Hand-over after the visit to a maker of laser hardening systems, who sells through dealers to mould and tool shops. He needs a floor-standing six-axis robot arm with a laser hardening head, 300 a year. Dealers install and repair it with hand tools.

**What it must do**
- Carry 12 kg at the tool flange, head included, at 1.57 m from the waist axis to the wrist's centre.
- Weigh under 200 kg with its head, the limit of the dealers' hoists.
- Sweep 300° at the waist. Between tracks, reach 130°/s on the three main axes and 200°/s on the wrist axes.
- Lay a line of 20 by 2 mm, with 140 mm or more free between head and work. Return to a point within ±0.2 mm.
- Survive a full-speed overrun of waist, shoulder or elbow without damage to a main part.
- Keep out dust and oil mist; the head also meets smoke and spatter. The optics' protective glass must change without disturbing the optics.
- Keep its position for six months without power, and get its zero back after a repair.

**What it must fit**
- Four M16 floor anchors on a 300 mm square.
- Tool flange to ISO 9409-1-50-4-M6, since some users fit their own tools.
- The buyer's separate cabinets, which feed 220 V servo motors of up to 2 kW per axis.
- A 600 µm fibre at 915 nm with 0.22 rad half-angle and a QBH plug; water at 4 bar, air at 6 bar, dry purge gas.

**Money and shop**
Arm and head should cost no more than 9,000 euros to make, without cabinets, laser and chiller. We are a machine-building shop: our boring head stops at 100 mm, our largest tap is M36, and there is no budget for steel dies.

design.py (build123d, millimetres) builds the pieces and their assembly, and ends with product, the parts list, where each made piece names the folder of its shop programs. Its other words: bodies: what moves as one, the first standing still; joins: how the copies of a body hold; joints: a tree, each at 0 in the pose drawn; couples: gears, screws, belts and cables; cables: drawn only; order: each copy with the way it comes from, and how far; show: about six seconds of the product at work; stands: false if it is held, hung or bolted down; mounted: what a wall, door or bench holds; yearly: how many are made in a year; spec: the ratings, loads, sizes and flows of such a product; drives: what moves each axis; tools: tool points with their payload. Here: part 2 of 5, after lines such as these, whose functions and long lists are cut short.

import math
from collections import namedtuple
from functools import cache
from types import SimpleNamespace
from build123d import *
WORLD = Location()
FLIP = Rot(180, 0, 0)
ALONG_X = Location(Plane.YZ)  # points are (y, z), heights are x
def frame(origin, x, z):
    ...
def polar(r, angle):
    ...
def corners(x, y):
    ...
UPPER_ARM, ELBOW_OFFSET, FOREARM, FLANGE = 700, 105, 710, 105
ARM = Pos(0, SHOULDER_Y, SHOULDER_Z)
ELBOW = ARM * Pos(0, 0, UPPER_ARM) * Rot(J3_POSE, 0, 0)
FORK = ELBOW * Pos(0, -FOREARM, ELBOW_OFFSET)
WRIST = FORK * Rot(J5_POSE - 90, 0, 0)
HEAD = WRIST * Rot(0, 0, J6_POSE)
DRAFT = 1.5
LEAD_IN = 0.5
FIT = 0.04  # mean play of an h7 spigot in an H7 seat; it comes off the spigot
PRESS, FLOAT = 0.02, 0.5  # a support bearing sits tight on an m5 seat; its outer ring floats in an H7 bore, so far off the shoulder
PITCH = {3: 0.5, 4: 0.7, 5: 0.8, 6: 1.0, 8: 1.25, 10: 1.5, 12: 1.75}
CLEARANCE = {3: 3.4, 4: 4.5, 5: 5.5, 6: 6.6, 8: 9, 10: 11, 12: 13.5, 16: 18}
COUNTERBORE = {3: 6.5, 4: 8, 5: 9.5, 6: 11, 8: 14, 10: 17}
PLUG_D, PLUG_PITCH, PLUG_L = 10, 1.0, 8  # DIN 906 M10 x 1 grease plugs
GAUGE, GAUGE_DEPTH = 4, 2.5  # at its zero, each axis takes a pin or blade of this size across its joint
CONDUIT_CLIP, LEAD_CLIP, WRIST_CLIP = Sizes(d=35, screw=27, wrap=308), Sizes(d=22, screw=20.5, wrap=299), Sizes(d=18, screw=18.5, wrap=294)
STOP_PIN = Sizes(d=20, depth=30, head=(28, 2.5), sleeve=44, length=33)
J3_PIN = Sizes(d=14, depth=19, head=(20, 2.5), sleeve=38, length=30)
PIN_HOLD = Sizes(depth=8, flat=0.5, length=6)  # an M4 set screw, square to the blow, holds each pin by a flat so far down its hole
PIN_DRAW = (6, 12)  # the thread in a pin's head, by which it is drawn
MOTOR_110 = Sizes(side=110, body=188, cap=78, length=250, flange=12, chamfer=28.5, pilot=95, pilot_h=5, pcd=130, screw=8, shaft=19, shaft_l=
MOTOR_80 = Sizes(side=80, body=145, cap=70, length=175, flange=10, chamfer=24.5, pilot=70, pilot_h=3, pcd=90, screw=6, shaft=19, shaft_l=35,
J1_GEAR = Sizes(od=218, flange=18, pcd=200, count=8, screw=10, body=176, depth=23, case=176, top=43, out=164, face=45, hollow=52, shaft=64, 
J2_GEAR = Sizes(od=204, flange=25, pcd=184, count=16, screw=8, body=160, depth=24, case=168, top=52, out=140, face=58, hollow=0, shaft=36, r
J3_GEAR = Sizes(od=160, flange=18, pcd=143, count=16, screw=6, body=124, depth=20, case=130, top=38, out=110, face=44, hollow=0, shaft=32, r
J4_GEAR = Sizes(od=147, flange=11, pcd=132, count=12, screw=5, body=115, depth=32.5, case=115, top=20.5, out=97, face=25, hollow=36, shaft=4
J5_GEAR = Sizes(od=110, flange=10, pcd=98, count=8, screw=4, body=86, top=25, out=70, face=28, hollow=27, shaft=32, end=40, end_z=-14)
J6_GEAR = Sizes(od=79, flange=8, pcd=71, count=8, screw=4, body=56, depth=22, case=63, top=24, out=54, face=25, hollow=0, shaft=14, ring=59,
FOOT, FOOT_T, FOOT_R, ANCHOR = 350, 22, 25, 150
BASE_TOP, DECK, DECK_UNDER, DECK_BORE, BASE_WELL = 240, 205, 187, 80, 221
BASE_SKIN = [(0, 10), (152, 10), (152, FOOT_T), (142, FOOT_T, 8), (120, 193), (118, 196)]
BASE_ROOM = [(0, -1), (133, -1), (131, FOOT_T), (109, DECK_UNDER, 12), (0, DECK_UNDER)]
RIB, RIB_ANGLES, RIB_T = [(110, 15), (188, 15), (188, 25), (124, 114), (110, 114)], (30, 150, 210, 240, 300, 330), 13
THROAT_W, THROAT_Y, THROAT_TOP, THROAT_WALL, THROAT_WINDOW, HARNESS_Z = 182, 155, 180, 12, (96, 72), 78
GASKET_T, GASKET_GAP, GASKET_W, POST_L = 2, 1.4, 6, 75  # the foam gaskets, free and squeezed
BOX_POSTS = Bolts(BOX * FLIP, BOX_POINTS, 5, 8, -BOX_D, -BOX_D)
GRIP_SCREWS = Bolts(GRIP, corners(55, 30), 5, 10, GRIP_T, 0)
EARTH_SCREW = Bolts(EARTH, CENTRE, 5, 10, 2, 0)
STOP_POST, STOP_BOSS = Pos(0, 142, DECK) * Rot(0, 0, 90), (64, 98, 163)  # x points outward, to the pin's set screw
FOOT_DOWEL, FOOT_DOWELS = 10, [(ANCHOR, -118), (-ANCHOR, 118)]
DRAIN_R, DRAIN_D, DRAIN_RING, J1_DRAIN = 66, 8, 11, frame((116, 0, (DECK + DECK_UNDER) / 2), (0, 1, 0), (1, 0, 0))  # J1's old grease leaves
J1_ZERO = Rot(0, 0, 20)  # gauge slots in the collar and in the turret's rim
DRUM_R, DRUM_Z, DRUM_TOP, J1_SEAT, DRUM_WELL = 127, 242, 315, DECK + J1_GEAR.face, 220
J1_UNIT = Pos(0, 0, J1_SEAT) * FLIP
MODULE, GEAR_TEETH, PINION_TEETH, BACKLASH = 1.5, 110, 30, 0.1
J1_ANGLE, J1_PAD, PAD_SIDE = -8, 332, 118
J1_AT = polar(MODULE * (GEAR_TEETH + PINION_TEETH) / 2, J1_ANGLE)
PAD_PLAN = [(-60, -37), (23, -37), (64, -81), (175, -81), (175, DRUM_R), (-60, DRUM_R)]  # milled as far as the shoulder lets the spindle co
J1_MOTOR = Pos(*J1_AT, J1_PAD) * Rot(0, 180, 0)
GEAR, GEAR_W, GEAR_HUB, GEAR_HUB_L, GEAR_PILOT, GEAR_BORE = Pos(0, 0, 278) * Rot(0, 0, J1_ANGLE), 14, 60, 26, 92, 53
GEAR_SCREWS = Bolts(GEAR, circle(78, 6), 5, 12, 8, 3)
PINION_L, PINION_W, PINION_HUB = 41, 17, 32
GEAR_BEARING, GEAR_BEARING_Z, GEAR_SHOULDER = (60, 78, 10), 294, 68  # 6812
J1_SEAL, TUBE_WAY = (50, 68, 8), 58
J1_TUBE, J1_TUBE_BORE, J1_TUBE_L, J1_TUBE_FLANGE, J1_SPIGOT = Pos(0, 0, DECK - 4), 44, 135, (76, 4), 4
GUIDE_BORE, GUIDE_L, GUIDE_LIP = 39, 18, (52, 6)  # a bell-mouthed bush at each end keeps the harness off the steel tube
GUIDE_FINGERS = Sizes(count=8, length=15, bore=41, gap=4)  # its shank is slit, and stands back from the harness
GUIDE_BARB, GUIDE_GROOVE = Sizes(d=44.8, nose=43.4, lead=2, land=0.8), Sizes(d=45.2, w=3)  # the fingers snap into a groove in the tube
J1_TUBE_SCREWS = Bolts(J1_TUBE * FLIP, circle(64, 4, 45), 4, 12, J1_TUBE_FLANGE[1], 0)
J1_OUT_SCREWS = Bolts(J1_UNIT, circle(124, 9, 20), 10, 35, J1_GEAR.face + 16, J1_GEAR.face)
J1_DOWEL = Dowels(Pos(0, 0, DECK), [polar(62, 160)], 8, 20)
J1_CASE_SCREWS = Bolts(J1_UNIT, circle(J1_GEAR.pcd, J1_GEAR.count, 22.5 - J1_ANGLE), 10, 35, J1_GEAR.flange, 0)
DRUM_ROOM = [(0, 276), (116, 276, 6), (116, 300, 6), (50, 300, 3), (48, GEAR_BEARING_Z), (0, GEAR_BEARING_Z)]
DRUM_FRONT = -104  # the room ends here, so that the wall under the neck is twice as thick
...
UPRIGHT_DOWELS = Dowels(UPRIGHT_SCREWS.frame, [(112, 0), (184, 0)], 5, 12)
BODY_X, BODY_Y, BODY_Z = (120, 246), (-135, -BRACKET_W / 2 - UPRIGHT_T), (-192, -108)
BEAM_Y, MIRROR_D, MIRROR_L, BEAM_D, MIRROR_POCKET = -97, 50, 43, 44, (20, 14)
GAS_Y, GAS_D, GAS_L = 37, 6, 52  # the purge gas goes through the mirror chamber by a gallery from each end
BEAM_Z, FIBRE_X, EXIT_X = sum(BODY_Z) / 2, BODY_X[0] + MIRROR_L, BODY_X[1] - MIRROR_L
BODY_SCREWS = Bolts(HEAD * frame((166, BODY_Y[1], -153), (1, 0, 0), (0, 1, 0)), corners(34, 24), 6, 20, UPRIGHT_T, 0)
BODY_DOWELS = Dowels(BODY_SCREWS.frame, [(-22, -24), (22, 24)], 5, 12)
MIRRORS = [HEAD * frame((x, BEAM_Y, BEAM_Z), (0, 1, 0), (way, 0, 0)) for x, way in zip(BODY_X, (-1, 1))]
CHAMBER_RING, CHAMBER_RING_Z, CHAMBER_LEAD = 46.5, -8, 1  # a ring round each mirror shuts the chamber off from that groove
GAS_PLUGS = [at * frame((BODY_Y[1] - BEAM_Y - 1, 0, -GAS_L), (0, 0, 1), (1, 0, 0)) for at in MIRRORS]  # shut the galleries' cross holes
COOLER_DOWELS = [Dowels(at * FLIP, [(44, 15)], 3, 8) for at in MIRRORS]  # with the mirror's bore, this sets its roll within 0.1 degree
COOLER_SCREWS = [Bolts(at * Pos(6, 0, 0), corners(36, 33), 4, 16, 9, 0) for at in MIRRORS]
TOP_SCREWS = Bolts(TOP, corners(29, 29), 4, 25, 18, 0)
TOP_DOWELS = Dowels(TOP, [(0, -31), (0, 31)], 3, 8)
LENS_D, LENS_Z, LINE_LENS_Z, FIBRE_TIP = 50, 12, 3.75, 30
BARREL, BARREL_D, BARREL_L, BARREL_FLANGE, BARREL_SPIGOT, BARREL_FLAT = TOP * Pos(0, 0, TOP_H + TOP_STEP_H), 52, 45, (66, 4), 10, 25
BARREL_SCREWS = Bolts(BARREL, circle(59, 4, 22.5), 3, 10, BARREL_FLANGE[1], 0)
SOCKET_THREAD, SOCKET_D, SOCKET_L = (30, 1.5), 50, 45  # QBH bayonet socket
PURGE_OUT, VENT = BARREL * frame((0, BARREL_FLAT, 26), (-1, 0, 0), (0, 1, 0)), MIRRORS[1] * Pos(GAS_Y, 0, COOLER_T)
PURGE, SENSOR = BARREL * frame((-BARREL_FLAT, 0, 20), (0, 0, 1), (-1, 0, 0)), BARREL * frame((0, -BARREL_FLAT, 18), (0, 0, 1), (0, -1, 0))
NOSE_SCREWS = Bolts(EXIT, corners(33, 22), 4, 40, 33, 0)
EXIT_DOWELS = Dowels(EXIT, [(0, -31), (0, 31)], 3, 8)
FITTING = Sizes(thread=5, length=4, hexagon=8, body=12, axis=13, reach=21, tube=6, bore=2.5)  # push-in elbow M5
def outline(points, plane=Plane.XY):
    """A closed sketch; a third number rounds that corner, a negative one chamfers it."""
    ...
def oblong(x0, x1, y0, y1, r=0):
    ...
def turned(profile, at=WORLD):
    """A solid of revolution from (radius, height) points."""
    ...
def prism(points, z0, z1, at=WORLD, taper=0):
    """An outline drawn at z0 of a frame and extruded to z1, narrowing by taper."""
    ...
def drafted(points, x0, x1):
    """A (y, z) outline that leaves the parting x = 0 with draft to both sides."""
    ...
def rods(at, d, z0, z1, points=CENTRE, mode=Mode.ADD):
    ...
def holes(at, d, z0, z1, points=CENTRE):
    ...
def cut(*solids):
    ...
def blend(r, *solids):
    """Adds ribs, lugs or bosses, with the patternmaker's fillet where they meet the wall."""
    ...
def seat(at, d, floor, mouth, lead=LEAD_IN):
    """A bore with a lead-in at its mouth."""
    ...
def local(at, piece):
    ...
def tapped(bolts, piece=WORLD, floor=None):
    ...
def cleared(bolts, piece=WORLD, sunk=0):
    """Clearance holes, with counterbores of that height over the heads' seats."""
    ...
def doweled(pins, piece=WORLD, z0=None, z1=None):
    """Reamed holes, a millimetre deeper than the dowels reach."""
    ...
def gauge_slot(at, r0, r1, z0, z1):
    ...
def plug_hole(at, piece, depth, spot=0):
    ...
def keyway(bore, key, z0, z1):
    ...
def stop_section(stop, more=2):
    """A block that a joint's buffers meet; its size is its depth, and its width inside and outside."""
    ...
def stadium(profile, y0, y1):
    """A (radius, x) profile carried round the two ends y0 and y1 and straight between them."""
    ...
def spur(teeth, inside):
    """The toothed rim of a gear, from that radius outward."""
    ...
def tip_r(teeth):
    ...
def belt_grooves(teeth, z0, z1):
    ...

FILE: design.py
# ================================================================ castings; stock is what the pattern adds on machined faces
# Where a rib, lug or boss is not blended, the patternmaker's fillet is left out
def base_skin(stock=0):
    rib_plane = Plane.XZ.location
    with BuildPart() as skin:
        add(prism(oblong(-FOOT / 2, FOOT / 2, -FOOT / 2, FOOT / 2, FOOT_R), 0, FOOT_T, taper=DRAFT))
        fillet(skin.faces().sort_by(Axis.Z)[-1].edges(), 3)
        if stock:
            extrude(skin.faces().sort_by(Axis.Z)[0], amount=stock)
        add(turned([*BASE_SKIN, (117 - stock / 40, BASE_TOP + stock), (0, BASE_TOP + stock)]))
        rib = prism(RIB, -RIB_T, RIB_T, rib_plane) & prism([(-RIB_T / 2, 0), (RIB_T / 2, 0), (4, 120), (-4, 120)], 0, FOOT, ALONG_X)
        blend(2.5, *[Rot(0, 0, angle) * rib for angle in RIB_ANGLES])
        throat = prism(oblong(-THROAT_W / 2, THROAT_W / 2, 0, THROAT_Y + 20), FOOT_T - 4, THROAT_TOP, taper=DRAFT)
        add(throat & prism(oblong(-FOOT, FOOT, 0, THROAT_Y + stock), 0, BASE_TOP))
        wide, y0, y1 = STOP_BOSS
        add(prism(oblong(-wide / 2, wide / 2, y0, y1, 15), THROAT_TOP, DECK + stock, taper=DRAFT))
    return skin.part


def base_room():
    half, (w, h) = THROAT_W / 2 - THROAT_WALL - 3, THROAT_WINDOW
    with BuildPart() as room:
        add(turned(BASE_ROOM))
        add(prism(oblong(-half, half, FOOT_T + 10, THROAT_TOP - THROAT_WALL, 10), 0, THROAT_WALL + 2 - THROAT_Y, Plane.XZ.location))
        add(prism(oblong(-w / 2, w / 2, HARNESS_Z - h / 2, HARNESS_Z + h / 2, 12), 0, -THROAT_Y - 8, Plane.XZ.location))
    return room.part


def make_base():
    with BuildPart() as base:
        add(base_skin())
        cut(base_room())
        holes(WORLD, BASE_WELL, DECK, BASE_TOP)
        seat(WORLD, DECK_BORE, DECK_UNDER, DECK)
        holes(WORLD, CLEARANCE[16], 0, FOOT_T, corners(ANCHOR, ANCHOR))  # four M16 anchors
        holes(WORLD, 34, FOOT_T - 1.5, FOOT_T, corners(ANCHOR, ANCHOR))
        cleared(J1_OUT_SCREWS, sunk=3)
        for bolts in (BOX_POSTS, EARTH_SCREW, GRIP_SCREWS):
            tapped(bolts)
        doweled(J1_DOWEL)
        holes(WORLD, FOOT_DOWEL, 0, FOOT_T, FOOT_DOWELS)
        holes(STOP_POST, STOP_PIN.d, -STOP_PIN.depth - 1, 0)
        holes(PIN_HOLDS[0], 4, -5, 10)
        gauge_slot(J1_ZERO, BASE_WELL / 2 - 5, DRUM_R, BASE_TOP - GAUGE_DEPTH, BASE_TOP)
        holes(WORLD, DRAIN_D - 1, J1_DRAIN.position.Z, DECK, [(DRAIN_R, 0)])
        holes(J1_DRAIN, DRAIN_D, DRAIN_R - DRAIN_D - J1_DRAIN.position.X, 0)
        plug_hole(J1_DRAIN, WORLD, 12, 8)
    return base.part


def turret_skin(stock=0):
    (x, y), half, low = J1_AT, PAD_SIDE / 2, DRUM_Z - 9
    with BuildPart() as skin:
        add(turned([(0, low), (DRUM_R, low), (DRUM_R, DRUM_TOP, 12), (0, DRUM_TOP)]))
        rods(WORLD, PINION_BULGE, low, DRUM_TOP - 4, [J1_AT])
        add(drafted(oblong(STOP_Y - 4, -100, low, STOP_Z + 13), -STOP_W / 2 - 2, STOP_W / 2 + 2))
        add(drafted(oblong(-FOOT, FOOT, DRUM_Z - 6, DRUM_TOP - 0.5), -LUG_X, LUG_X), mode=Mode.INTERSECT)
        add(drafted(oblong(y - half - 7.5, y + half + 4, 304, J1_PAD + 7, 5), -48, x + half - 2))
        add(drafted(oblong(y + half - 10, CLAMP_PAD_END, 304, J1_PAD + 7, 5), TURRET_CLAMP_X - CLAMP_W / 2 - 3, TURRET_CLAMP_X + CLAMP_W / 2 + 3))
        for y_tip, (y0, y1) in zip(LUG_Y, LUG_ROOTS):  # lifting lugs
            for way in (1, -1):
                with BuildSketch(Plane.YZ.offset(way * LUG_X)), Locations((y_tip, LUG_Z)):
                    Circle(LUG_D / 2)
                with BuildSketch(Plane.YZ.offset(way * LUG_ROOT_X)), Locations(((y0 + y1) / 2, LUG_Z)):
                    Ellipse((y1 - y0) / 2, LUG_ROOT_H / 2)
                blend(4, loft(ruled=True, mode=Mode.PRIVATE))
        add(drafted(oblong(*LUG_Y, LUG_Z - 10, LUG_Z + 8), -LUG_BAR_X, LUG_BAR_X))
        add(drafted(NECK, *NECK_X))
        add(drafted(NECK_RIB, -NECK_RIB_T / 2, NECK_RIB_T / 2))
        add(turned([(0, J2_SEAT - stock), (SHOULDER_R, J2_SEAT - stock), *SHOULDER_SKIN], ARM * ALONG_X))
        add(prism(oblong(-J2_PAD_SIDE / 2, J2_PAD_SIDE / 2, -J2_PAD_SIDE / 2, J2_PAD_SIDE / 2, 12), 10, J2_PAD + stock, ARM * ALONG_X, DRAFT))
        add([turned([(0, 10), (J2_BOSS_R + 2, 10), (J2_BOSS_R, J2_PAD + stock), (0, J2_PAD + stock)], ARM * ALONG_X * Pos(*p, 0)) for p in J2_MOTOR_SCREWS.points])
        add(prism(oblong(SHOULDER_R - 6, TURRET_CLIP_R, -9, 9), 0, -36, ARM * ALONG_X, DRAFT))  # pad of the clip
        add(prism(stop_section(J2_STOP), J2_STOP.root, J2_STOP.x, ARM * ALONG_X, DRAFT))
        root, foot = (outline(stop_section(stop), Plane(ARM * ALONG_X).offset(at)) for stop, at in ((J2_STOP, J2_STOP.root), (J2_STOP_FOOT, J2_STOP_FOOT.x)))
        loft([root, foot, Pos(J2_STOP_FOOT.slope) * foot], ruled=True)
        x0, x1, wide, high = GAUGE_LUG
        add(prism(oblong(-wide / 2, wide / 2, SHOULDER_R - 6, high, 4), x1, x0, ARM * ALONG_X, DRAFT))
        if not stock:
            cut(prism(oblong(-FOOT, FOOT, -FOOT, FOOT), 0, DRUM_Z))
            cut(prism([(*p, 10) for p in PAD_PLAN], J1_PAD, J1_PAD + 8))
            cut(prism(oblong(-STOP_W, STOP_W, STOP_Y - 20, STOP_Y), DRUM_Z, STOP_Z + 14))
    return skin.part


def turret_room(stock=0):
    """The two grease chambers, with their seats less the stock."""
    shoulder = ARM * ALONG_X
    with BuildPart() as room:
        add(turned(DRUM_ROOM))
        cut(prism(oblong(-FOOT, FOOT, -FOOT, DRUM_FRONT), DRUM_Z, DRUM_TOP))
        rods(WORLD, DRUM_WELL - 2 * stock, DRUM_Z - 10, J1_SEAT - stock)
        rods(WORLD, J1_GEAR.body - 2 * stock, DRUM_Z, 280)
        rods(WORLD, TUBE_WAY - 6, 280, J1_PAD + 10)
        rods(WORLD, PINION_ROOM, PINION_FLOOR, J1_PAD, [J1_AT])
        rods(WORLD, MOTOR_110.pilot - 5, J1_PAD - 14, J1_PAD + 10, [J1_AT])
        add([turned(SHOULDER_ROOM, shoulder), prism(NECK_ROOM, *NECK_ROOM_X, ALONG_X)])
        holes(TURRET_CLIP, 14, -18, 0, TURRET_CLIP_SCREW.points)  # metal behind the clip's thread
        rods(shoulder, J2_GEAR.body - 2 * stock, J2_SEAT - 5, -30)
        rods(shoulder, MOTOR_110.pilot - 5, 40, J2_PAD + 5)
    return room.part


def make_turret():
    with BuildPart() as turret:
        add(turret_skin())
        cut(turret_room())
        seat(J1_UNIT, J1_GEAR.body, -2, 0)
        seat(WORLD, GEAR_BEARING[1], GEAR_BEARING_Z + GEAR_BEARING[2] + FLOAT, GEAR_BEARING_Z)
        holes(WORLD, GEAR_SHOULDER, GEAR_BEARING_Z, GEAR_BEARING_Z + GEAR_BEARING[2] + 2)
        holes(WORLD, TUBE_WAY, GEAR_BEARING_Z, J1_PAD)
        seat(WORLD, J1_SEAL[1], J1_PAD - J1_SEAL[2], J1_PAD)
        seat(J2_UNIT, J2_GEAR.body, -2, 0)
        seat(J1_MOTOR, MOTOR_110.pilot, MOTOR_110.pilot_h + 2, 0)
        seat(J2_MOTOR, MOTOR_110.pilot, J2_PAD, 0)  # goes through, to be finished in line with the reducer's seat
        for bolts in (J1_CASE_SCREWS, J2_CASE_SCREWS, J1_MOTOR_SCREWS, J2_MOTOR_SCREWS, STOP_SCREWS, CLAMP_SCREWS[2], TURRET_CLIP_SCREW):
            tapped(bolts)
        doweled(STOP_DOWEL, z0=-STOP_DOWEL.length / 2)
        gauge_slot(J1_ZERO, DRUM_WELL / 2 - 5, DRUM_R + 5, DRUM_Z, DRUM_Z + GAUGE_DEPTH)
        for way in (1, -1):
            holes(ALONG_X, EYE_BOLT[0], way * (LUG_X - EYE_BOLT[1]), way * LUG_X, [(y, LUG_Z) for y in LUG_Y])
        holes(ARM * ALONG_X, GAUGE, *GAUGE_LUG[:2], [GAUGE_PIN, GAUGE_SCREW])
        for plug in TURRET_PLUGS:
            plug_hole(plug, WORLD, 24, 16)
    return turret.part


def arm_outline(x, inset):
    (w1, z1), (w2, z2), (w3, z3) = ARM_WAIST
    hub, top = ARM_HUB - inset, ARM_TIP - inset
    with BuildSketch(Plane.YZ.offset(x)) as plan:
        with BuildLine():
            low, high = polar(hub, 6), Vector(0, UPPER_ARM) + Vector(*polar(top, -9))
            for s in (1, -1):
                Spline((s * low[0], low[1]), (s * (w1 - inset), z1), (s * (w2 - inset), z2), (s * (w3 - inset), z3), (s * high.X, high.Y), tangents=[polar(1, 90 + s * 6), polar(1, 90 - s * 9)])
            ThreePointArc(low, (0, -hub), (-low[0], low[1]))
            ThreePointArc(high, (0, UPPER_ARM + top), (-high.X, high.Y))
        make_face()
    return plan.sketch


def arm_blank(wall=0):
    """The arm's plan with its draft and the chamfers along its outer side."""
    lean = math.tan(math.radians(DRAFT))
    with BuildPart() as blank:
        rows = [(-105, (-105 - ARM_PARTING) * lean), (ARM_PARTING, 0), (ARM_EDGE + wall / 2, (ARM_PARTING - ARM_EDGE) * lean), (ARM_OUT - 2 + wall / 2, ARM_CHAMFER + 2)]
        loft([arm_outline(x, inset + wall) for x, inset in rows], ruled=True)
    return blank.part


def buffer_lug(row, stock=0):
    z, inner, root, r, angle, pin = row
    half, at = pin.sleeve / 2, ALONG_X * Pos(0, z, ARM_PARTING) * Rot(0, 0, 90 + angle)
    plan = [(root, -half - 7), (r + half, -half, half - 2), (r + half, half, half - 2), (root, half + 7)]
    return prism(plan, 0, inner - ARM_PARTING + stock, at, DRAFT) + prism(plan, 0, -1.5, at, DRAFT)


def arm_skin(stock=0):
    ends = ((0, J2_FACE, J2_INNER, ARM_HUB, J2_SCOOP, J2_RECESS), (UPPER_ARM, J3_FACE, J3_INNER, ARM_TIP, J3_SCOOP, J3_RECESS))
    with BuildPart() as skin:
        add(arm_blank() & prism(ARM_BELLY + ARM_RAMPS, -100, 100, Plane.XZ.location))
        for z, face, inner, r, scoop, recess in ends:
            axis = ALONG_X * Pos(0, z, 0)
            floor = min(face + RECESS_H - stock, ARM_PARTING - 0.5) if stock else face + RECESS_H
            cut(turned([(0, floor), (recess / 2 - 1.2 * stock, floor), (recess / 2 - stock, face - 0.5), (scoop[0], face - 0.5), (scoop[1], ARM_OUT - 2), (0, ARM_OUT - 2)], axis))
            add(turned([(0, inner - 6), (r - 2, inner - 6), (r - 2.5, inner + stock), (0, inner + stock)], axis))
        add([buffer_lug(row, stock) for row in LUGS])
        for z in CLAMP_Z:
            add(prism(oblong(-CLAMP_W / 2 - 3, CLAMP_W / 2 + 3, z - CLAMP_H / 2 - 2, z + CLAMP_H / 2 + 2, 5), ARM_EDGE - 3, CLAMP_X - stock, ALONG_X, 3))
        add([turned([(0, -4.5), (13.5, -4.5), (8, 0), (0, 0)], local(at, ARM) * Pos(CONDUIT_CLIP.screw, 0, 0)) for at in ARM_CLIPS])
    return skin.part


def arm_room():
    with BuildPart() as room:
        add(arm_blank(ARM_WALL) & prism(ARM_ROOM, -100, 100, Plane.XZ.location))
        for z in ARM_WINDOWS:
            add(prism(oblong(-ARM_WINDOW[1] / 2, ARM_WINDOW[1] / 2, z - ARM_WINDOW[0] / 2, z + ARM_WINDOW[0] / 2, 18), -165, -135, ALONG_X))
        for z in CLAMP_Z:  # metal behind the clamps' threads
            cut(prism(oblong(-60, 60, z - 9, z + 9), ARM_OUT, -194, ALONG_X))
        cut(buffer_lug(LUGS[1]))  # solid from the hub to the pin
        for bolts in ARM_CLIP_SCREWS:
            holes(local(bolts.frame, ARM), 14, -15, 0, bolts.points)
    return room.part


def make_upper_arm():
    with BuildPart() as arm:
        add(arm_skin())
        cut(arm_room())
        for unit, gear, bolts, way in ((J2_UNIT, J2_GEAR, J2_OUT_SCREWS, J2_GREASE_WAY), (J3_UNIT, J3_GEAR, J3_OUT_SCREWS, J3_GREASE_WAY)):
            seat(local(unit, ARM), gear.out, gear.face, gear.face - ARM_PILOT)
            holes(local(unit, ARM), way, gear.face, gear.face + GREASE_WAY_H)
            cleared(bolts, ARM, 9)
        for plug in ARM_PLUGS:
            plug_hole(plug, ARM, 26)
        for at, (*_, pin) in zip(BUFFERS, LUGS):
            holes(local(at, ARM), pin.d, -pin.depth - 1, 0)
        for at in PIN_HOLDS[1:]:
            holes(local(at, ARM), 4, -5, 10)
        for bolts in (*CLAMP_SCREWS[:2], *ARM_CLIP_SCREWS):
            tapped(bolts, ARM)
        point, d, deep = ARM_EYE
        holes(ALONG_X, d, J3_FACE - 1, J3_FACE + deep, [point])
        holes(ALONG_X, GAUGE, J2_INNER - 2 * GAUGE, J2_INNER, [GAUGE_PIN])
        gauge_slot(ALONG_X * Pos(0, UPPER_ARM, J3_INNER) * Rot(0, 0, 90 + J3_BACK_STOP.angle), J3_GEAR.out / 2 - 5, ARM_TIP + 5, -GAUGE_DEPTH, 0)
    return arm.part


def case_section(inset=0, low=10):
    half = CASE_W / 2 - inset
    return [(-half, low), (half, low), (half, CASE_SHOULDER - inset + 1, CASE_R - inset), (0, CASE_RIDGE - inset, 150), (-half, CASE_SHOULDER - inset + 1, CASE_R - inset)]

def elbow_skin(stock=0):
    roll, motor = local(J4_UNIT, ELBOW), local(J4_MOTOR, ELBOW)
    with BuildPart() as case:
        add(prism(case_section(), -CASE_BACK - 2 * stock, -CASE_FRONT, Plane.XZ.location, 0))
        fillet(case.faces().sort_by(Axis.Y)[0].edges().filter_by(lambda e: e.center().Z > 11), 14)
        add(drafted([(CASE_FRONT + 0.2, 260), (CASE_FRONT + 0.2, 72, 20), (-52, 24), (CASE_BACK - 2, 12), (CASE_BACK - 2, LID_LOW - 5), (CASE_BACK + 5, LID_LOW - 4), (CASE_BACK + 5, 260)], -CASE_W, CASE_W), mode=Mode.INTERSECT)
    with BuildPart() as skin:
        add(case.part)
        blend(5, turned([(0, J3_SEAT - stock), (J3_GEAR.od / 2, J3_SEAT - stock), *J3_BARREL], ALONG_X))
        add(turned([(0, stock), (J4_BARREL / 2, stock), (J4_BARREL / 2, -42, 20), (62, -72), (0, -72)], roll))
        blend(3, turned([(0, 30), (37, 30), (35, 50, 4), (16, 52), (14, 58, 2), (0, 59)], motor))  # room for the J4 motor's pulley
        for x, y in BOSSES:
            blend(5, turned([(0, BOSS_TOP - 32), (BOSS_D[0] / 2, BOSS_TOP - 32), (BOSS_D[1] / 2, BOSS_TOP), *[(BOSS_D[1] / 2 - 0.5, BOSS_TOP + stock)] * bool(stock), (0, BOSS_TOP + stock)], Pos(x, y, 0)))
        for stop, root in ((J3_STOP, -40), (J3_BACK_STOP, 0)):  # each block has a web to the J3 barrel
            add(prism(stop_section(stop), root, J3_STOP.x, ALONG_X, DRAFT))
            half = stop.size[1] / 2 - 2
            add(prism(oblong(70, stop.r, -half, half), root, J3_SEAT + 2, ALONG_X * Rot(0, 0, 90 + stop.angle), DRAFT))
        for at, d in ((GLAND, 52), (J3_GLAND, 38)):
            blend(2, turned([(0, -8), (d / 2 + 1.5, -8), (d / 2, stock), (0, stock)], local(at, ELBOW)))
    return skin.part


def elbow_room(stock=0):
    motor, front = local(J4_MOTOR, ELBOW), -CASE_FRONT - CASE_WALL - 1
    with BuildPart() as room:
        add(prism(case_section(CASE_WALL, LID_LOW + CASE_WALL), LID_BOSS[1] - CASE_BACK, front, Plane.XZ.location))
        add(prism(case_section(CASE_WALL + LID_BEAD, LID_LOW + CASE_WALL), -CASE_BACK - 10, 0, Plane.XZ.location))
        add(prism(CASE_SUMP, CASE_WALL - CASE_W / 2, CASE_W / 2 - CASE_WALL, ALONG_X))
        holes(ALONG_X, J3_GEAR.od, -CASE_W, CASE_W)
        holes(local(LID, ELBOW), LID_BOSS[0], -LID_BOSS[1], 10, LID_SCREWS.points)
        holes(WORLD, 18, BOSS_TOP - 20, BOSS_TOP, BOSSES)
        top, foot, wide, deep = ELBOW_POST
        cut(prism(oblong(top, foot, -wide / 2, wide / 2, 4), -deep, 0, local(ELBOW_CLIP, ELBOW)))
        for s in (1, -1):  # ledges and pads for the J4 motor's plate
            cut(prism(oblong(-24, 24, s * 32, s * 70), MOTOR_PLATE_T + 3, MOTOR_PLATE_T + 14, motor))
            cut(prism(oblong(-22, 22, s * 33, s * 49, 7.9), MOTOR_PLATE_T - stock, MOTOR_PLATE_T + 4, motor))
        rods(motor, 60, 20, 43)
        rods(local(J4_UNIT, ELBOW), J4_GEAR.body - 2 * stock, -J4_GEAR.depth - 1.5, 10)
        rods(local(J4_UNIT, ELBOW), 94, -56, -30)
        rods(ALONG_X, J3_GEAR.body - 2 * stock, J3_SEAT - 5, -66)
        add(turned([(0, -68), (69, -68, 5), (69, J3_WALL, 5), (0, J3_WALL)], ALONG_X))
        rods(ALONG_X, MOTOR_80.pilot - 5, J3_WALL - 1, 0)
        add(turned([(0, J3_PAD + stock), (J3_PAD_D / 2, J3_PAD + stock), (J3_PAD_D / 2 + 1, J3_PAD - 3), (J3_POCKET[0] + 5, J3_PAD - 3, 4), (J3_POCKET[1] + 4, 80), (0, 80)], ALONG_X))
    return room.part


def make_elbow_housing():
    with BuildPart() as elbow:
        add(elbow_skin())
        cut(elbow_room())
        seat(local(J3_UNIT, ELBOW), J3_GEAR.body, -2, 0)
        seat(local(J3_MOTOR, ELBOW), MOTOR_80.pilot, J3_PAD - J3_WALL, 0)  # goes through, to be finished in line with the reducer's seat
        seat(local(J4_UNIT, ELBOW), J4_GEAR.body, -2, 0)
        for bolts in (J3_CASE_SCREWS, J3_MOTOR_SCREWS, J4_CASE_SCREWS, RING_SCREWS, LID_SCREWS, J4_PLATE_SCREWS, TIE_SCREW, WRIST_CLIP_SCREWS[0]):
            tapped(bolts, ELBOW)
        doweled(RING_DOWEL, ELBOW)
        holes(local(TIE_SCREW.frame, ELBOW), COUNTERBORE[TIE_SCREW.d], 0, 6)
        gauge_slot(ALONG_X * Rot(0, 0, 90 + J3_BACK_STOP.angle), J3_BACK_STOP.r - 20, J3_BACK_STOP.r + 20, J3_STOP.x, J3_STOP.x + GAUGE_DEPTH)
        holes(WORLD, BOSS_HOLE[0], BOSS_TOP - BOSS_HOLE[1], BOSS_TOP, BOSSES)
        for at, thread in ((GLAND, GLAND_THREAD), (J3_GLAND, J3_GLAND_THREAD)):
            holes(local(at, ELBOW), thread[0], -12, 0)
        plug_hole(ELBOW_PLUG, ELBOW, 14, 6)
    return elbow.part


FOREARM_AXIS = frame((0, 0, 0), (0, 0, 1), (0, 1, 0))  # heights are y


def crown(inset, x0, x1):
    return [(0, x0), (CHEEK_R - 3 - inset, x0), (CROWN_R - 1 - inset, -28, 80), (CROWN_R + 0.5 - inset, 0), (CROWN_R - 1.5 - inset, 36, 100), (CHEEK_R - 3 - inset, x1), (0, x1)]


def fork_gap(r=100):
    return prism([(-GAP, -r), (GAP, -r), (GAP, THROAT, 16), (-GAP, THROAT, 16)], -r, r)


def forearm_skin(stock=0):
    """Tube, motor bay and cheeks, before the gap between the cheeks is taken out."""
    (w, l), port, mark = PORT_PLATE, local(PORT, FORK).position, local(MARKS[1], FORK).position
    with BuildPart() as skin:
        add(stadium([(0, NEAR - stock), (CHEEK_R, NEAR - stock), (CHEEK_R + 1.8, 0), (CHEEK_R, FAR + stock), (0, FAR + stock)], 0, BAY_BACK))
        add(stadium(crown(0, NEAR + 2, FAR - 2), BAY_FRONT, BAY_BACK - 0.5))
        back, front = ROOT + stock, ROOT - ROOT_T - stock
        add(turned([(0, TUBE_END), (CHEEK_R - 1, TUBE_END), (CHEEK_R - 1, 335, 60), (TUBE_D / 2, 385, 200), (TUBE_D / 2, ROOT - ROOT_T - 10), (TUBE_D / 2 + 3, ROOT - ROOT_T - 6), (TUBE_D / 2 + 3, front - stock / 3), (HUB_D / 2, front, -1 - stock), (HUB_D / 2, back), (0, back)], FOREARM_AXIS))
        add(drafted(oblong(port.Y - l / 2 - 2, port.Y + l / 2 + 2, CHEEK_R, port.Z + 1 + stock), port.X - w / 2 - 1, 1))
        add(prism(oblong(*CLIP_PAD[:2], CHEEK_R, port.Z + 1.5 + stock), 0, CLIP_PAD[2], ALONG_X, DRAFT))
        add(prism(oblong(mark.Y - 11, mark.Y + 11, CHEEK_R - 6, mark.Z + 1 + stock), GAP - 2, FAR - 4, ALONG_X, DRAFT))
        if not stock:
            cut(prism(oblong(port.X - w, FAR, port.Y - l, port.Y + l), port.Z, port.Z + 5), prism(oblong(0, FAR, 0, 50), mark.Z, mark.Z + 5))
    return skin.part


def window_plan(y0, y1, half, rear):
    return [(y0, -half, 8), (y1, -half, rear), (y1, half, rear), (y0, half, 8)]


def forearm_room(stock=0):
    with BuildPart() as room:
        add(stadium(crown(BAY_WALL, NEAR + 12, FAR - 10), BAY_FRONT, BAY_BACK - 0.5))
        cut(prism(oblong(-FAR, FAR, 0, THROAT + BAY_WALL), -FAR, FAR))
        cut(*(prism([(THROAT, s * (CHEEK_R - THROAT_GUSSET)), (THROAT + THROAT_GUSSET, s * CHEEK_R), (THROAT, s * CHEEK_R)], NEAR, FAR, ALONG_X) for s in (1, -1)))
        add(turned([(0, TUBE_END - 10), (TUBE_BORE / 2, TUBE_END - 10), (TUBE_BORE / 2, ROOT - 30), (HUB_SPIGOT[0] / 2 - 2.5, ROOT - 20), (HUB_SPIGOT[0] / 2 - 2.5, ROOT + 10), (0, ROOT + 10)], FOREARM_AXIS))
        add([prism(window_plan(*NEAR_WINDOW), NEAR - 5, -30, ALONG_X), prism(window_plan(*FAR_WINDOW), 40, FAR + 5, ALONG_X)])
        add(prism(window_plan(*CHEEK_POCKET), GAP + BAY_WALL, FAR + 5, ALONG_X))
        rods(ALONG_X, J5_GEAR.body - 2 * stock, NEAR - 5, 0)
        rods(ALONG_X, CHEEK_SHOULDER - 2 * stock, 0, FAR + 5)
        holes(ALONG_X, 13, FAR - 14, FAR + 5, COVER_POINTS)
        top, foot, wide, deep = BAY_SHELF
        cut(prism(oblong(top, foot, -wide / 2, wide / 2, 4), -deep, 0, local(BAY_CLIP, FORK)))
    return room.part


def make_forearm():
    with BuildPart() as forearm:
        add(forearm_skin())
        cut(fork_gap(), forearm_room())
        seat(ALONG_X, J5_GEAR.body, NEAR + 2, NEAR)
        seat(ALONG_X, CHEEK_BEARING[1], CHEEK_BEARING_X - FLOAT, FAR)
        seat(FOREARM_AXIS, HUB_SPIGOT[0], ROOT - HUB_SPIGOT[1] - 2, ROOT)
        cleared(ROOT_SCREWS, FORK)
        cut(prism(oblong(-PORT_HOLE[0] / 2, PORT_HOLE[0] / 2, -PORT_HOLE[1] / 2, PORT_HOLE[1] / 2, 7), -14, 0, local(PORT, FORK)))
        cut(local(PORT, FORK) * FLIP * plate(*PORT_POCKET))
        for bolts in (J5_CASE_SCREWS, J5_PLATE_SCREWS, J6_PLATE_SCREWS, BELT_COVER_SCREWS, CHEEK_COVER_SCREWS, PORT_SCREWS, MARK_SCREWS[1]):
            tapped(bolts, FORK)
        tapped(FOREARM_CLIP_SCREW, FORK, -14)
        tapped(WRIST_CLIP_SCREWS[1], FORK, -BAY_SHELF[3])
        for pins in (ROOT_DOWEL, MARK_DOWELS[1]):
            doweled(pins, FORK)
    return forearm.part


def cover_skin(near, stock=0):
    """The black belt cover (near), or the low cover of the other cheek."""
    if near:
        return stadium([(0, NEAR + stock), (CHEEK_R + stock / 30, NEAR + stock), (CHEEK_R - 1, -92, 8), (COVER_FLAT + 7, -94), (COVER_FLAT + 2, COVER_TOP, 6), (0, COVER_TOP)], 0, BAY_BACK)
    return stadium([(0, FAR - stock), (CHEEK_R + stock / 30, FAR - stock), (CHEEK_R - 0.5, CHEEK_COVER_TOP - 4, 7), (30, CHEEK_COVER_TOP, 60), (0, CHEEK_COVER_TOP)], 0, BAY_BACK)


def cover_room(near):
    r, face, way = CHEEK_R - COVER_WALL, NEAR if near else FAR, -1 if near else 1
    if near:
        profile = [(0, face + 4), (r + 0.1, face + 4), (r - 1, -88.5, 5), (COVER_FLAT + 4, -90.5), (COVER_FLAT - 1, COVER_TOP + COVER_WALL, 3), (0, COVER_TOP + COVER_WALL)]
    else:
        profile = [(0, face - 4), (r + 0.1, face - 4), (r - 0.5, CHEEK_COVER_TOP - 7.6, 4), (30, CHEEK_COVER_TOP - COVER_WALL, 60), (0, CHEEK_COVER_TOP - COVER_WALL)]
    with BuildPart() as room:
        add(stadium(profile, 0, BAY_BACK))
        for point in COVER_POINTS:  # bosses for the screws
            cut(turned([(0, face - 5 * way), (5.5, face - 5 * way), (7, face + 40 * way), (0, face + 40 * way)], ALONG_X * Pos(*point, 0)))
    return room.part


def make_belt_cover():
    with BuildPart() as cover:
        add(cover_skin(True))
        cut(cover_room(True))
        rods(ALONG_X, COVER_PAD, NEAR, NEAR + GASKET_GAP, COVER_POINTS)
        cleared(BELT_COVER_SCREWS, BELT_COVER, 22)
    return cover.part


def make_cheek_cover():
    with BuildPart() as cover:
        add(cover_skin(False))
        cut(cover_room(False))
        rods(ALONG_X, COVER_PAD, FAR - GASKET_GAP, FAR, COVER_POINTS)
        cleared(CHEEK_COVER_SCREWS, CHEEK_COVER, 12)
    return cover.part


def wrist_skin(stock=0):
    x0, x1 = WRIST_X[0] - stock, WRIST_X[1] + stock
    with BuildPart() as skin:
        rim, barrel, nose = WRIST_R
        add(turned([(0, x0), (rim, x0), (rim, -34, 4), (barrel, -28, 4), (barrel, 20, 10), (nose, 32, 6), (nose, x1), (0, x1)], ALONG_X))
        blend(3, turned([(0, J6_SEAT - stock), (NECK_R, J6_SEAT - stock), (NECK_R, J6_SEAT + 6), (NECK_R + 1, -30), (0, -30)]))
        for at in MARKS[2:]:  # pads of the zero marks
            add(prism(oblong(-18, 4, -9.5, 9.5, 3), -24, stock, local(at, WRIST), DRAFT))
        add(prism(oblong(*WRIST_RIB[:4], 3), 10, WRIST_RIB[4], Plane.XZ.location, DRAFT))
    return skin.part


def wrist_room(stock=0):
    with BuildPart() as room:
        rods(ALONG_X, WRIST_BORE - 2 * stock, WRIST_WEB + stock, WRIST_X[1] + 10)
        add(turned([(0, WRIST_ROOM[1]), (WRIST_ROOM[0] / 2, WRIST_ROOM[1], 6), (WRIST_ROOM[0] / 2, WRIST_ROOM[2], 6), (0, WRIST_ROOM[2])], ALONG_X))
        rods(WORLD, J6_GEAR.body - 2 * stock, J6_SEAT - 10, -20)
    return room.part


def make_wrist_body():
    with BuildPart() as wrist:
        add(wrist_skin())
        cut(wrist_room())
        seat(ALONG_X, J5_GEAR.body + 2, NEAR + J5_GEAR.top + 1, WRIST_X[0])
        seat(ALONG_X, J5_GEAR.out, NEAR + J5_GEAR.face, NEAR + J5_GEAR.top + 1)
        holes(ALONG_X, SLEEVE_D, WRIST_X[0], 0)
        seat(ALONG_X, WRIST_BORE, WRIST_X[1] - 2, WRIST_X[1])
        seat(WORLD, J6_GEAR.body, J6_SEAT + 2, J6_SEAT)
        cleared(J5_OUT_SCREWS, WRIST)
        plug_hole(WRIST_PLUG, WRIST, 12, 6)
        for bolts in (TRUNNION_SCREWS, J6_CASE_SCREWS, *MARK_SCREWS[2:]):
            tapped(bolts, WRIST)
        for pins in (J5_DOWELS, *MARK_DOWELS[2:]):
            doweled(pins, WRIST)
    return wrist.part


# ================================================================ turned pieces: (radius, height) profiles, a negative third number is a chamfer
C = -LEAD_IN
J1_TUBE_PROFILE = [(J1_TUBE_BORE / 2, -J1_TUBE_FLANGE[1], -1), (J1_TUBE_FLANGE[0] / 2, -J1_TUBE_FLANGE[1], C), (J1_TUBE_FLANGE[0] / 2, 0, C), (J1_SEAL[0] / 2, 0), (J1_SEAL[0] / 2, J1_TUBE_L, -1), (J1_TUBE_BORE / 2, J1_TUBE_L, -1)]
J1_TUBE_GROOVES = (GUIDE_L - GUIDE_GROOVE.w - J1_TUBE_FLANGE[1], J1_TUBE_L - GUIDE_L)  # their lower flanks
GUIDE_R, FINGER_ROOT, BARB_BACK = (J1_TUBE_BORE - 0.1) / 2, GUIDE_FINGERS.length - GUIDE_L, GUIDE_BARB.lead + GUIDE_BARB.land - GUIDE_L
GUIDE_PROFILE = [(GUIDE_BORE / 2, FINGER_ROOT + 1), (GUIDE_FINGERS.bore / 2, FINGER_ROOT), (GUIDE_FINGERS.bore / 2, -GUIDE_L, -0.3), (GUIDE_BARB.nose / 2, -GUIDE_L), (GUIDE_BARB.d / 2, GUIDE_BARB.lead - GUIDE_L),
                 (GUIDE_BARB.d / 2, BARB_BACK), (GUIDE_R, BARB_BACK), (GUIDE_R, 0), (GUIDE_LIP[0] / 2, 0), (GUIDE_LIP[0] / 2, GUIDE_LIP[1], C), (GUIDE_BORE / 2, GUIDE_LIP[1], 5)]
J4_TUBE_PROFILE = [(J4_TUBE_BORE / 2, -J4_TUBE_FLANGE[1], C), (J4_TUBE_FLANGE[0] / 2, -J4_TUBE_FLANGE[1], C), (J4_TUBE_FLANGE[0] / 2, 0, C), ((HUB_BORE - 0.1) / 2, 0), ((HUB_BORE - 0.1) / 2, J4_TUBE_L, C), (J4_TUBE_BORE / 2, J4_TUBE_L, C)]
GEAR_R, PINION_R = MODULE * (GEAR_TEETH / 2 + 1), MODULE * (PINION_TEETH / 2 + 1)
GEAR_PROFILE = [(GEAR_BORE / 2, GEAR_SCREWS.face), (GEAR_PILOT / 2, GEAR_SCREWS.face), (GEAR_PILOT / 2, 0, C), (GEAR_R, 0), (GEAR_R, GEAR_W), (GEAR_HUB / 2 + 2.5, GEAR_W), (GEAR_HUB / 2 + 2.5, GEAR_W + 2), ((GEAR_HUB + PRESS) / 2, GEAR_W + 2), ((GEAR_HUB + PRESS) / 2, GEAR_HUB_L, C), (GEAR_BORE / 2, GEAR_HUB_L, C)]
PINION_PROFILE = [(MOTOR_110.shaft / 2, 0), (PINION_R, 0), (PINION_R, PINION_W), (PINION_HUB / 2, PINION_W), (PINION_HUB / 2, PINION_L, C), (MOTOR_110.shaft / 2, PINION_L, C)]
RING_PROFILE = [(J4_GEAR.od / 2, 0, C), (RING_OD / 2, 0, -1), (RING_OD / 2, RING_L, C), (RING_ID / 2, RING_L, C), (RING_ID / 2, J4_GEAR.flange), (J4_GEAR.od / 2, J4_GEAR.flange)]
HUB_PROFILE = [(HUB_BORE / 2, 2), (25, 2), (25, 0), (J4_GEAR.out / 2, 0), (J4_GEAR.out / 2, -HUB_PILOT, C), (HUB_D / 2, -HUB_PILOT, C), (HUB_D / 2, HUB_L), ((HUB_SPIGOT[0] - FIT) / 2, HUB_L), ((HUB_SPIGOT[0] - FIT) / 2, HUB_L + HUB_SPIGOT[1], C), (HUB_BORE / 2, HUB_L + HUB_SPIGOT[1], C)]
SLEEVE_END, SEAT_R = WRIST_WEB - SLEEVE_L, SHAFT_BEARING[1] / 2
SEAT_FLOORS = SLEEVE_FLANGE[1] - SHAFT_BEARING[2], SHAFT_BEARING[2] + SHAFT_FLOAT - SLEEVE_L
SLEEVE_PROFILE = [(SEAT_R, -SLEEVE_L, -0.3), ((SLEEVE_D - FIT) / 2, -SLEEVE_L, C), ((SLEEVE_D - FIT) / 2, 0), (SLEEVE_FLANGE[0] / 2, 0, C), (SLEEVE_FLANGE[0] / 2, SLEEVE_FLANGE[1], C), (SEAT_R, SLEEVE_FLANGE[1], -0.3),
                  (SEAT_R, SEAT_FLOORS[0]), (WRIST_SEAL[1] / 2, SEAT_FLOORS[0], -0.3), (WRIST_SEAL[1] / 2, WRIST_SEAL_Z), (SLEEVE_BORE / 2, WRIST_SEAL_Z), (SLEEVE_BORE / 2, SEAT_FLOORS[1]), (SEAT_R, SEAT_FLOORS[1])]
SHAFT_FROM, SHAFT_TO, SHAFT_COLLAR = BEVEL_TOE + SHAFT_PLAY, SHAFT_END - SHAFT_PLAY, (BEVEL_BACK + SHAFT_BEARING[2], -SLEEVE_END - SHAFT_BEARING[2])
SHAFT_PROFILE = [(0, SHAFT_FROM), (BEVEL_BORE / 2, SHAFT_FROM, C), (BEVEL_BORE / 2, SHAFT_COLLAR[0]), (SHAFT_D / 2, SHAFT_COLLAR[0]), (SHAFT_D / 2, SHAFT_COLLAR[1] - SEAL_LEAD), (SHAFT_D / 2 - 0.3, SHAFT_COLLAR[1]), (BEVEL_BORE / 2, SHAFT_COLLAR[1]), (BEVEL_BORE / 2, SHAFT_TO, C), (0, SHAFT_TO)]
SHAFT_KEYS = (BEVEL_TOE + 7.5, SHAFT_END - 7.5)
TRUNNION_SEAT = CHEEK_BEARING_X + CHEEK_BEARING[2] - WRIST_X[1]
TRUNNION_PROFILE = [(0, TRUNNION_WELL[1]), (TRUNNION_WELL[0] / 2, TRUNNION_WELL[1]), (TRUNNION_WELL[0] / 2, -3), ((WRIST_BORE - FIT) / 2, -3, C), ((WRIST_BORE - FIT) / 2, 0), ((CHEEK_BEARING[0] + PRESS) / 2, 0, C), ((CHEEK_BEARING[0] + PRESS) / 2, TRUNNION_SEAT), (TRUNNION_LIP / 2, TRUNNION_SEAT), (TRUNNION_LIP / 2, TRUNNION_L, C), (0, TRUNNION_L)]
TOOL_PROFILE = [(0, -TOOL_SPIGOT[1]), ((TOOL_SPIGOT[0] - FIT) / 2, -TOOL_SPIGOT[1], C), ((TOOL_SPIGOT[0] - FIT) / 2, 0), (TOOL_D / 2, 0), (TOOL_D / 2, TOOL_L, C), (TOOL_RECESS[0] / 2, TOOL_L, C), (TOOL_RECESS[0] / 2, TOOL_L - TOOL_RECESS[1]), (0, TOOL_L - TOOL_RECESS[1])]
BARREL_PROFILE = [(BEAM_D / 2, -BARREL_SPIGOT), ((LENS_D - 0.1) / 2, -BARREL_SPIGOT, -0.3), ((LENS_D - 0.1) / 2, 0), (BARREL_FLANGE[0] / 2, 0, C), (BARREL_FLANGE[0] / 2, BARREL_FLANGE[1], C), (BARREL_D / 2, BARREL_FLANGE[1]), (BARREL_D / 2, BARREL_L, C), (SOCKET_THREAD[0] / 2, BARREL_L), (SOCKET_THREAD[0] / 2, BARREL_L - 12), (18, BARREL_L - 12), (18, 0)]


def pulley_rim(teeth):
    r = tip_r(teeth)
    return [(r + PULLEY_RIM / 2, 0), (r + PULLEY_RIM / 2, 1), (r, 1), (r, PULLEY_FACE + 1)]


J4_PULLEY_PROFILE = [(J4_GEAR.hollow / 2, PULLEY_PILOT), (J4_GEAR.end / 2, PULLEY_PILOT), (J4_GEAR.end / 2, 0, C), *pulley_rim(J4_BELT.driven), (J4_GEAR.hollow / 2, PULLEY_FACE + 1, C)]
J5_PULLEY_PROFILE = [(J5_GEAR.hollow / 2, PULLEY_PILOT), (J5_GEAR.end / 2, PULLEY_PILOT), (J5_GEAR.end / 2, 0, C), *pulley_rim(J5_BELT.driven), (J5_GEAR.end / 2, PULLEY_FACE + 1), (J5_GEAR.end / 2, J5_PULLEY_WEB), (J5_GEAR.hollow / 2, J5_PULLEY_WEB)]
J6_PULLEY_FLOOR = SHAFT_END - (J6_BELT.height - NEAR - PULLEY_FACE / 2 - 1)
J6_PULLEY_PROFILE = [(BEVEL_BORE / 2, -J6_PULLEY_HUB[1], -0.3), (RING_SHOULDER / 2, -J6_PULLEY_HUB[1]), (RING_SHOULDER / 2, 1 - J6_PULLEY_HUB[1]), (J6_PULLEY_HUB[0] / 2, 1 - J6_PULLEY_HUB[1], C), (J6_PULLEY_HUB[0] / 2, 0), *pulley_rim(J6_BELT.driven), (9, PULLEY_FACE + 1, C), (9, J6_PULLEY_FLOOR), (BEVEL_BORE / 2, J6_PULLEY_FLOOR)]


def make_j1_cable_tube():
    with BuildPart() as tube:
        add(turned(J1_TUBE_PROFILE))
        for z in J1_TUBE_GROOVES:
            holes(WORLD, GUIDE_GROOVE.d, z, z + GUIDE_GROOVE.w)
        cleared(J1_TUBE_SCREWS, J1_TUBE)
    return tube.part


@cache
def make_cable_guide():
    with BuildPart() as guide:
        add(turned(GUIDE_PROFILE))
        with BuildSketch(Plane.XY.offset(-GUIDE_L)):
            with PolarLocations(GUIDE_R, GUIDE_FINGERS.count):
                Rectangle(2 * GUIDE_FINGERS.gap, GUIDE_FINGERS.gap)
        extrude(amount=GUIDE_FINGERS.length, mode=Mode.SUBTRACT)
    return guide.part


def stop_pin_profile(pin):
    r, head, top = (pin.d - FIT) / 2, pin.head[0] / 2, pin.length + pin.head[1]
    return [(0, -pin.depth), (r, -pin.depth, -1), (r, pin.length), (head, pin.length), (head, top, C), (0, top)]


def pin_cuts(pin):
    """The flat for a stop pin's set screw, and the thread that draws it."""
    half, top = PIN_HOLD.length / 2, pin.length + pin.head[1]
    cut(prism(oblong(pin.d / 2 - PIN_HOLD.flat, pin.d, -pin.d, pin.d), -PIN_HOLD.depth - half, half - PIN_HOLD.depth))
    holes(WORLD, PIN_DRAW[0], top - PIN_DRAW[1], top)


@cache
def make_stop_pin():
    with BuildPart() as pin:
        add(turned(stop_pin_profile(STOP_PIN)))
        pin_cuts(STOP_PIN)
    return pin.part


def make_j3_stop_pin():
    with BuildPart() as pin:
        add(turned(stop_pin_profile(J3_PIN)))
        pin_cuts(J3_PIN)
    return pin.part

def make_j4_cable_tube():
    with BuildPart() as tube:
        add(turned(J4_TUBE_PROFILE))
        cleared(J4_TUBE_SCREWS, J4_TUBE)
    return tube.part


def make_centre_gear():
    with BuildPart() as gear:
        add(turned([(min(r, GEAR_R - 6), *rest) for r, *rest in GEAR_PROFILE]))
        cleared(GEAR_SCREWS, GEAR, GEAR_W - GEAR_SCREWS.head)
        extrude(spur(GEAR_TEETH, GEAR_R - 6), amount=GEAR_W)
    return gear.part


def make_pinion():
    with BuildPart() as pinion:
        add(turned([(min(r, PINION_R - 6), *rest) for r, *rest in PINION_PROFILE]))
        keyway(MOTOR_110.shaft, MOTOR_110.key, 0, PINION_L)
        extrude(spur(PINION_TEETH, PINION_R - 6), amount=PINION_W)
    return pinion.part


def make_j4_ring():
    with BuildPart() as ring:
        add(turned(RING_PROFILE))
        cut(prism(oblong(RING_FLAT, RING_OD, -RING_OD, RING_OD), 0, RING_L))
        cleared(RING_SCREWS, RING)
        tapped(MARK_SCREWS[0], RING, -9)
        for pins in (RING_DOWEL, MARK_DOWELS[0]):
            doweled(pins, RING)
    return ring.part


def make_j4_hub():
    with BuildPart() as hub:
        add(turned(HUB_PROFILE))
        cleared(J4_OUT_SCREWS, HUB, HUB_L + HUB_SPIGOT[1] - J4_OUT_SCREWS.head)
        for bolts in (ROOT_SCREWS, J4_TUBE_SCREWS):
            tapped(bolts, HUB)
        doweled(HUB_DOWEL, HUB, z0=-HUB_L - HUB_SPIGOT[1])
        doweled(ROOT_DOWEL, HUB)
        holes(local(J4_ZERO, HUB), GAUGE, -2 * GAUGE, 0)
    return hub.part


def make_j4_pulley():
    with BuildPart() as pulley:
        add(turned(J4_PULLEY_PROFILE))
        belt_grooves(J4_BELT.driven, 1, PULLEY_FACE + 1)
        cleared(J4_PULLEY_SCREWS, J4_PULLEY)
    return pulley.part


def make_j5_pulley():
    with BuildPart() as pulley:
        add(turned(J5_PULLEY_PROFILE))
        belt_grooves(J5_BELT.driven, 1, PULLEY_FACE + 1)
        cleared(J5_PULLEY_SCREWS, J5_PULLEY)
    return pulley.part


def make_j6_pulley():
    with BuildPart() as pulley:
        add(turned(J6_PULLEY_PROFILE))
        belt_grooves(J6_BELT.driven, 1, PULLEY_FACE + 1)
        keyway(BEVEL_BORE, SMALL_KEY, -J6_PULLEY_HUB[1], J6_PULLEY_FLOOR)
    return pulley.part


def make_bevel_sleeve():
    with BuildPart() as sleeve:
        add(turned(SLEEVE_PROFILE))
        holes(WORLD, CLEARANCE[J5_OUT_SCREWS.d], 0, SLEEVE_FLANGE[1], J5_OUT_SCREWS.points)
    return sleeve.part


def key_solid(key, r, z):
    """A DIN 6885 A key on a shaft of radius r, toward +x."""
    w, proud, length = key
    with BuildPart() as solid:
        with BuildSketch(Plane.YZ.offset(r + proud - w)):
            with Locations((0, z)):
                SlotOverall(length, w, rotation=90)
        extrude(amount=w)
    return solid.part


def make_bevel_shaft():
    with BuildPart() as shaft:
        add(turned(SHAFT_PROFILE))
        cut(*[key_solid(SMALL_KEY, BEVEL_BORE / 2, z) for z in SHAFT_KEYS])
        for bolts in (J6_PULLEY_SCREW, BEVEL_SCREWS[0]):
            tapped(bolts, SHAFT)
    return shaft.part


def make_trunnion():
    with BuildPart() as trunnion:
        add(turned(TRUNNION_PROFILE))
        cleared(TRUNNION_SCREWS, TRUNNION)
        holes(WORLD, PLUG_D, TRUNNION_WELL[1], TRUNNION_L)
    return trunnion.part


def make_tool_flange():
    nose = TOOL_NOSE
    with BuildPart() as flange:
        add(turned(TOOL_PROFILE))
        with BuildSketch() as plan:
            Circle(TOOL_D / 2)
            add(outline([(-nose.root / 2, TOOL_D / 2 - 5), (nose.root / 2, TOOL_D / 2 - 5), (nose.tip / 2, nose.r, 2), (-nose.tip / 2, nose.r, 2)]))
            fillet(plan.vertices().filter_by(lambda v: TOOL_D / 4 < v.Y < TOOL_D / 2), 8)
        extrude(amount=nose.t)
        gauge_slot(Rot(0, 0, 90), nose.r - MARK_FORK, nose.r + 2, 0, nose.t)
        cleared(J6_OUT_SCREWS, TOOL, TOOL_L - J6_OUT_SCREWS.head)
        tapped(TOOL_SCREWS, TOOL)
        doweled(J6_DOWEL, TOOL)
        holes(WORLD, TOOL_DOWEL, TOOL_L - 7, TOOL_L, [(TOOL_PCD / 2, 0)])
    return flange.part


def make_collimator_barrel():
    with BuildPart() as barrel:
        add(turned(BARREL_PROFILE))
        cleared(BARREL_SCREWS, BARREL)
        for at in (PURGE, SENSOR, PURGE_OUT):
            holes(local(at, BARREL), 14, 0, 2)
            holes(local(at, BARREL), FITTING.thread, -9, 0)
    return barrel.part


# ================================================================ milled pieces
def make_j1_stop():
    w, reach, drop = TONGUE
    with BuildPart() as stop:
        half = [(w / 2, -drop, 3), (w / 2, -STOP_H / 2, 8), (STOP_W / 2, -STOP_H / 2, 3), (STOP_W / 2, STOP_H / 2, 3)]
        add(prism(half + [(-x, y, r) for x, y, r in half[::-1]], 0, STOP_T))
        add(prism(oblong(-w / 2, w / 2, -drop, 0, 3), 0, reach))
        cleared(STOP_SCREWS, J1_STOP, STOP_T - STOP_SCREWS.head)
        doweled(STOP_DOWEL, J1_STOP, z1=STOP_DOWEL.length / 2 + FLOAT)
    return stop.part


CLAMP_PLAN = frame((0, -CLAMP_H / 2, 0), (1, 0, 0), (0, 1, 0))  # points are (x, -z)


@cache
def make_clamp_saddle(off=CLAMP_OFF):
    with BuildPart() as saddle:
        add(prism(oblong(-CLAMP_W / 2, CLAMP_W / 2, CLAMP_GAP - off, 0, 2), 0, CLAMP_H, CLAMP_PLAN))
        holes(CLAMP_PLAN, CONDUIT, 0, CLAMP_H, [(0, -off)])
        holes(WORLD, CLEARANCE[5], 0, off, CLAMP_SCREWS[0].points)
    return saddle.part


def make_turret_saddle():
    return make_clamp_saddle(TURRET_CLAMP_OFF)


@cache
def make_clamp_cap():
    ear, half = CLAMP_OFF + CLAMP_EAR, CLAMP_W / 2
    with BuildPart() as cap:
        with BuildSketch(Plane(CLAMP_PLAN)):
            with Locations((0, -CLAMP_OFF)):
                Circle(CLAMP_RING / 2 - 2)
            add(outline(oblong(-half, half, -ear, 0, 2)))
            add(outline(oblong(-half, half, CLAMP_GAP - CLAMP_OFF, 0)), mode=Mode.SUBTRACT)
        extrude(amount=CLAMP_H)
        fillet(cap.edges().filter_by(Axis.Y).filter_by(lambda e: abs(e.center().Z - ear) < 0.01 and abs(e.center().X) < half - 5), 3.2)
        holes(CLAMP_PLAN, CONDUIT, 0, CLAMP_H, [(0, -CLAMP_OFF)])
        holes(WORLD, CLEARANCE[5], 0, ear + 2, CLAMP_SCREWS[0].points)
        holes(WORLD, COUNTERBORE[5], ear, ear + 12, CLAMP_SCREWS[0].points)
    return cap.part


@cache
def make_zero_mark():
    with BuildPart() as mark:
        add(prism(oblong(-MARK_L / 2, MARK_L / 2, -MARK_W / 2, MARK_W / 2, 2), 0, MARK_T))
        cleared(MARK_SCREWS[0], MARKS[0], MARK_T - MARK_SCREWS[0].head)
        doweled(MARK_DOWELS[0], MARKS[0], z1=MARK_T)
        gauge_slot(WORLD, MARK_L / 2 - MARK_FORK, MARK_L, 0, MARK_T)
        gauge_slot(Pos(MARK_GROOVE, 0, 0) * Rot(0, 0, 90), -MARK_W, MARK_W, MARK_T - GAUGE_DEPTH, MARK_T)
    return mark.part


def make_offset_plate():
    with BuildPart() as plate:
        (x0, x1), half = BRACKET_X, BRACKET_W / 2
        add(prism([(x0, -half, 3), (x1, -half, 3), (x1, half, 3), (x0, half, 40)], -FLANGE - BRACKET_T, -FLANGE))
        r = (TOOL_RECESS[0] - FIT) / 2
        add(turned([(0, 0), (r, 0), (r, BRACKET_SPIGOT), (0, BRACKET_SPIGOT)], Pos(0, 0, -FLANGE)))
        cleared(TOOL_SCREWS, HEAD, BRACKET_T - 7)
        holes(WORLD, TOOL_DOWEL, -FLANGE - 8, -FLANGE, [(TOOL_PCD / 2, 0)])
        tapped(UPRIGHT_SCREWS, HEAD)
        doweled(UPRIGHT_DOWELS, HEAD)
    return plate.part


def make_upright():
    with BuildPart() as upright:
        add(prism(oblong(UPRIGHT_X, BRACKET_X[1], UPRIGHT_LOW, -FLANGE, 3), BRACKET_W / 2, BRACKET_W / 2 + UPRIGHT_T, Plane.XZ.location))
        cleared(UPRIGHT_SCREWS, HEAD, UPRIGHT_T - UPRIGHT_SCREWS.head)
        cleared(BODY_SCREWS, HEAD)
        holes(Plane.XZ.location, CLEARANCE[BODY_SCREWS.d], BRACKET_W / 2, BRACKET_W / 2 + UPRIGHT_T, UPRIGHT_SPARE)
        for pins in (UPRIGHT_DOWELS, BODY_DOWELS):
            doweled(pins, HEAD, -UPRIGHT_T, UPRIGHT_T)
    return upright.part


def make_head_body():
    with BuildPart() as body:
        add(prism(oblong(*BODY_X, *BODY_Y), *BODY_Z))
        for at in MIRRORS:
            seat(local(at, HEAD), MIRROR_D, -(BODY_X[1] - BODY_X[0]) / 2, 0, CHAMBER_LEAD)
        holes(WORLD, BEAM_D, BEAM_Z, BODY_Z[1], [(FIBRE_X, BEAM_Y)])
        holes(WORLD, BEAM_D, BODY_Z[0], BEAM_Z, [(EXIT_X, BEAM_Y)])
        for at, plug in zip(MIRRORS, GAS_PLUGS):
            holes(local(at, HEAD), GAS_D, -GAS_L - 3, 0, [(GAS_Y, 0)])
            holes(local(plug, HEAD), 4 - PITCH[4], -MIRROR_D + 10, 0)
            holes(local(plug, HEAD), 4, -7, 1)
        for bolts in (BODY_SCREWS, *COOLER_SCREWS, TOP_SCREWS, NOSE_SCREWS):
            tapped(bolts, HEAD)
        for pins in (BODY_DOWELS, *COOLER_DOWELS, TOP_DOWELS, EXIT_DOWELS):
            doweled(pins, HEAD)
    return body.part
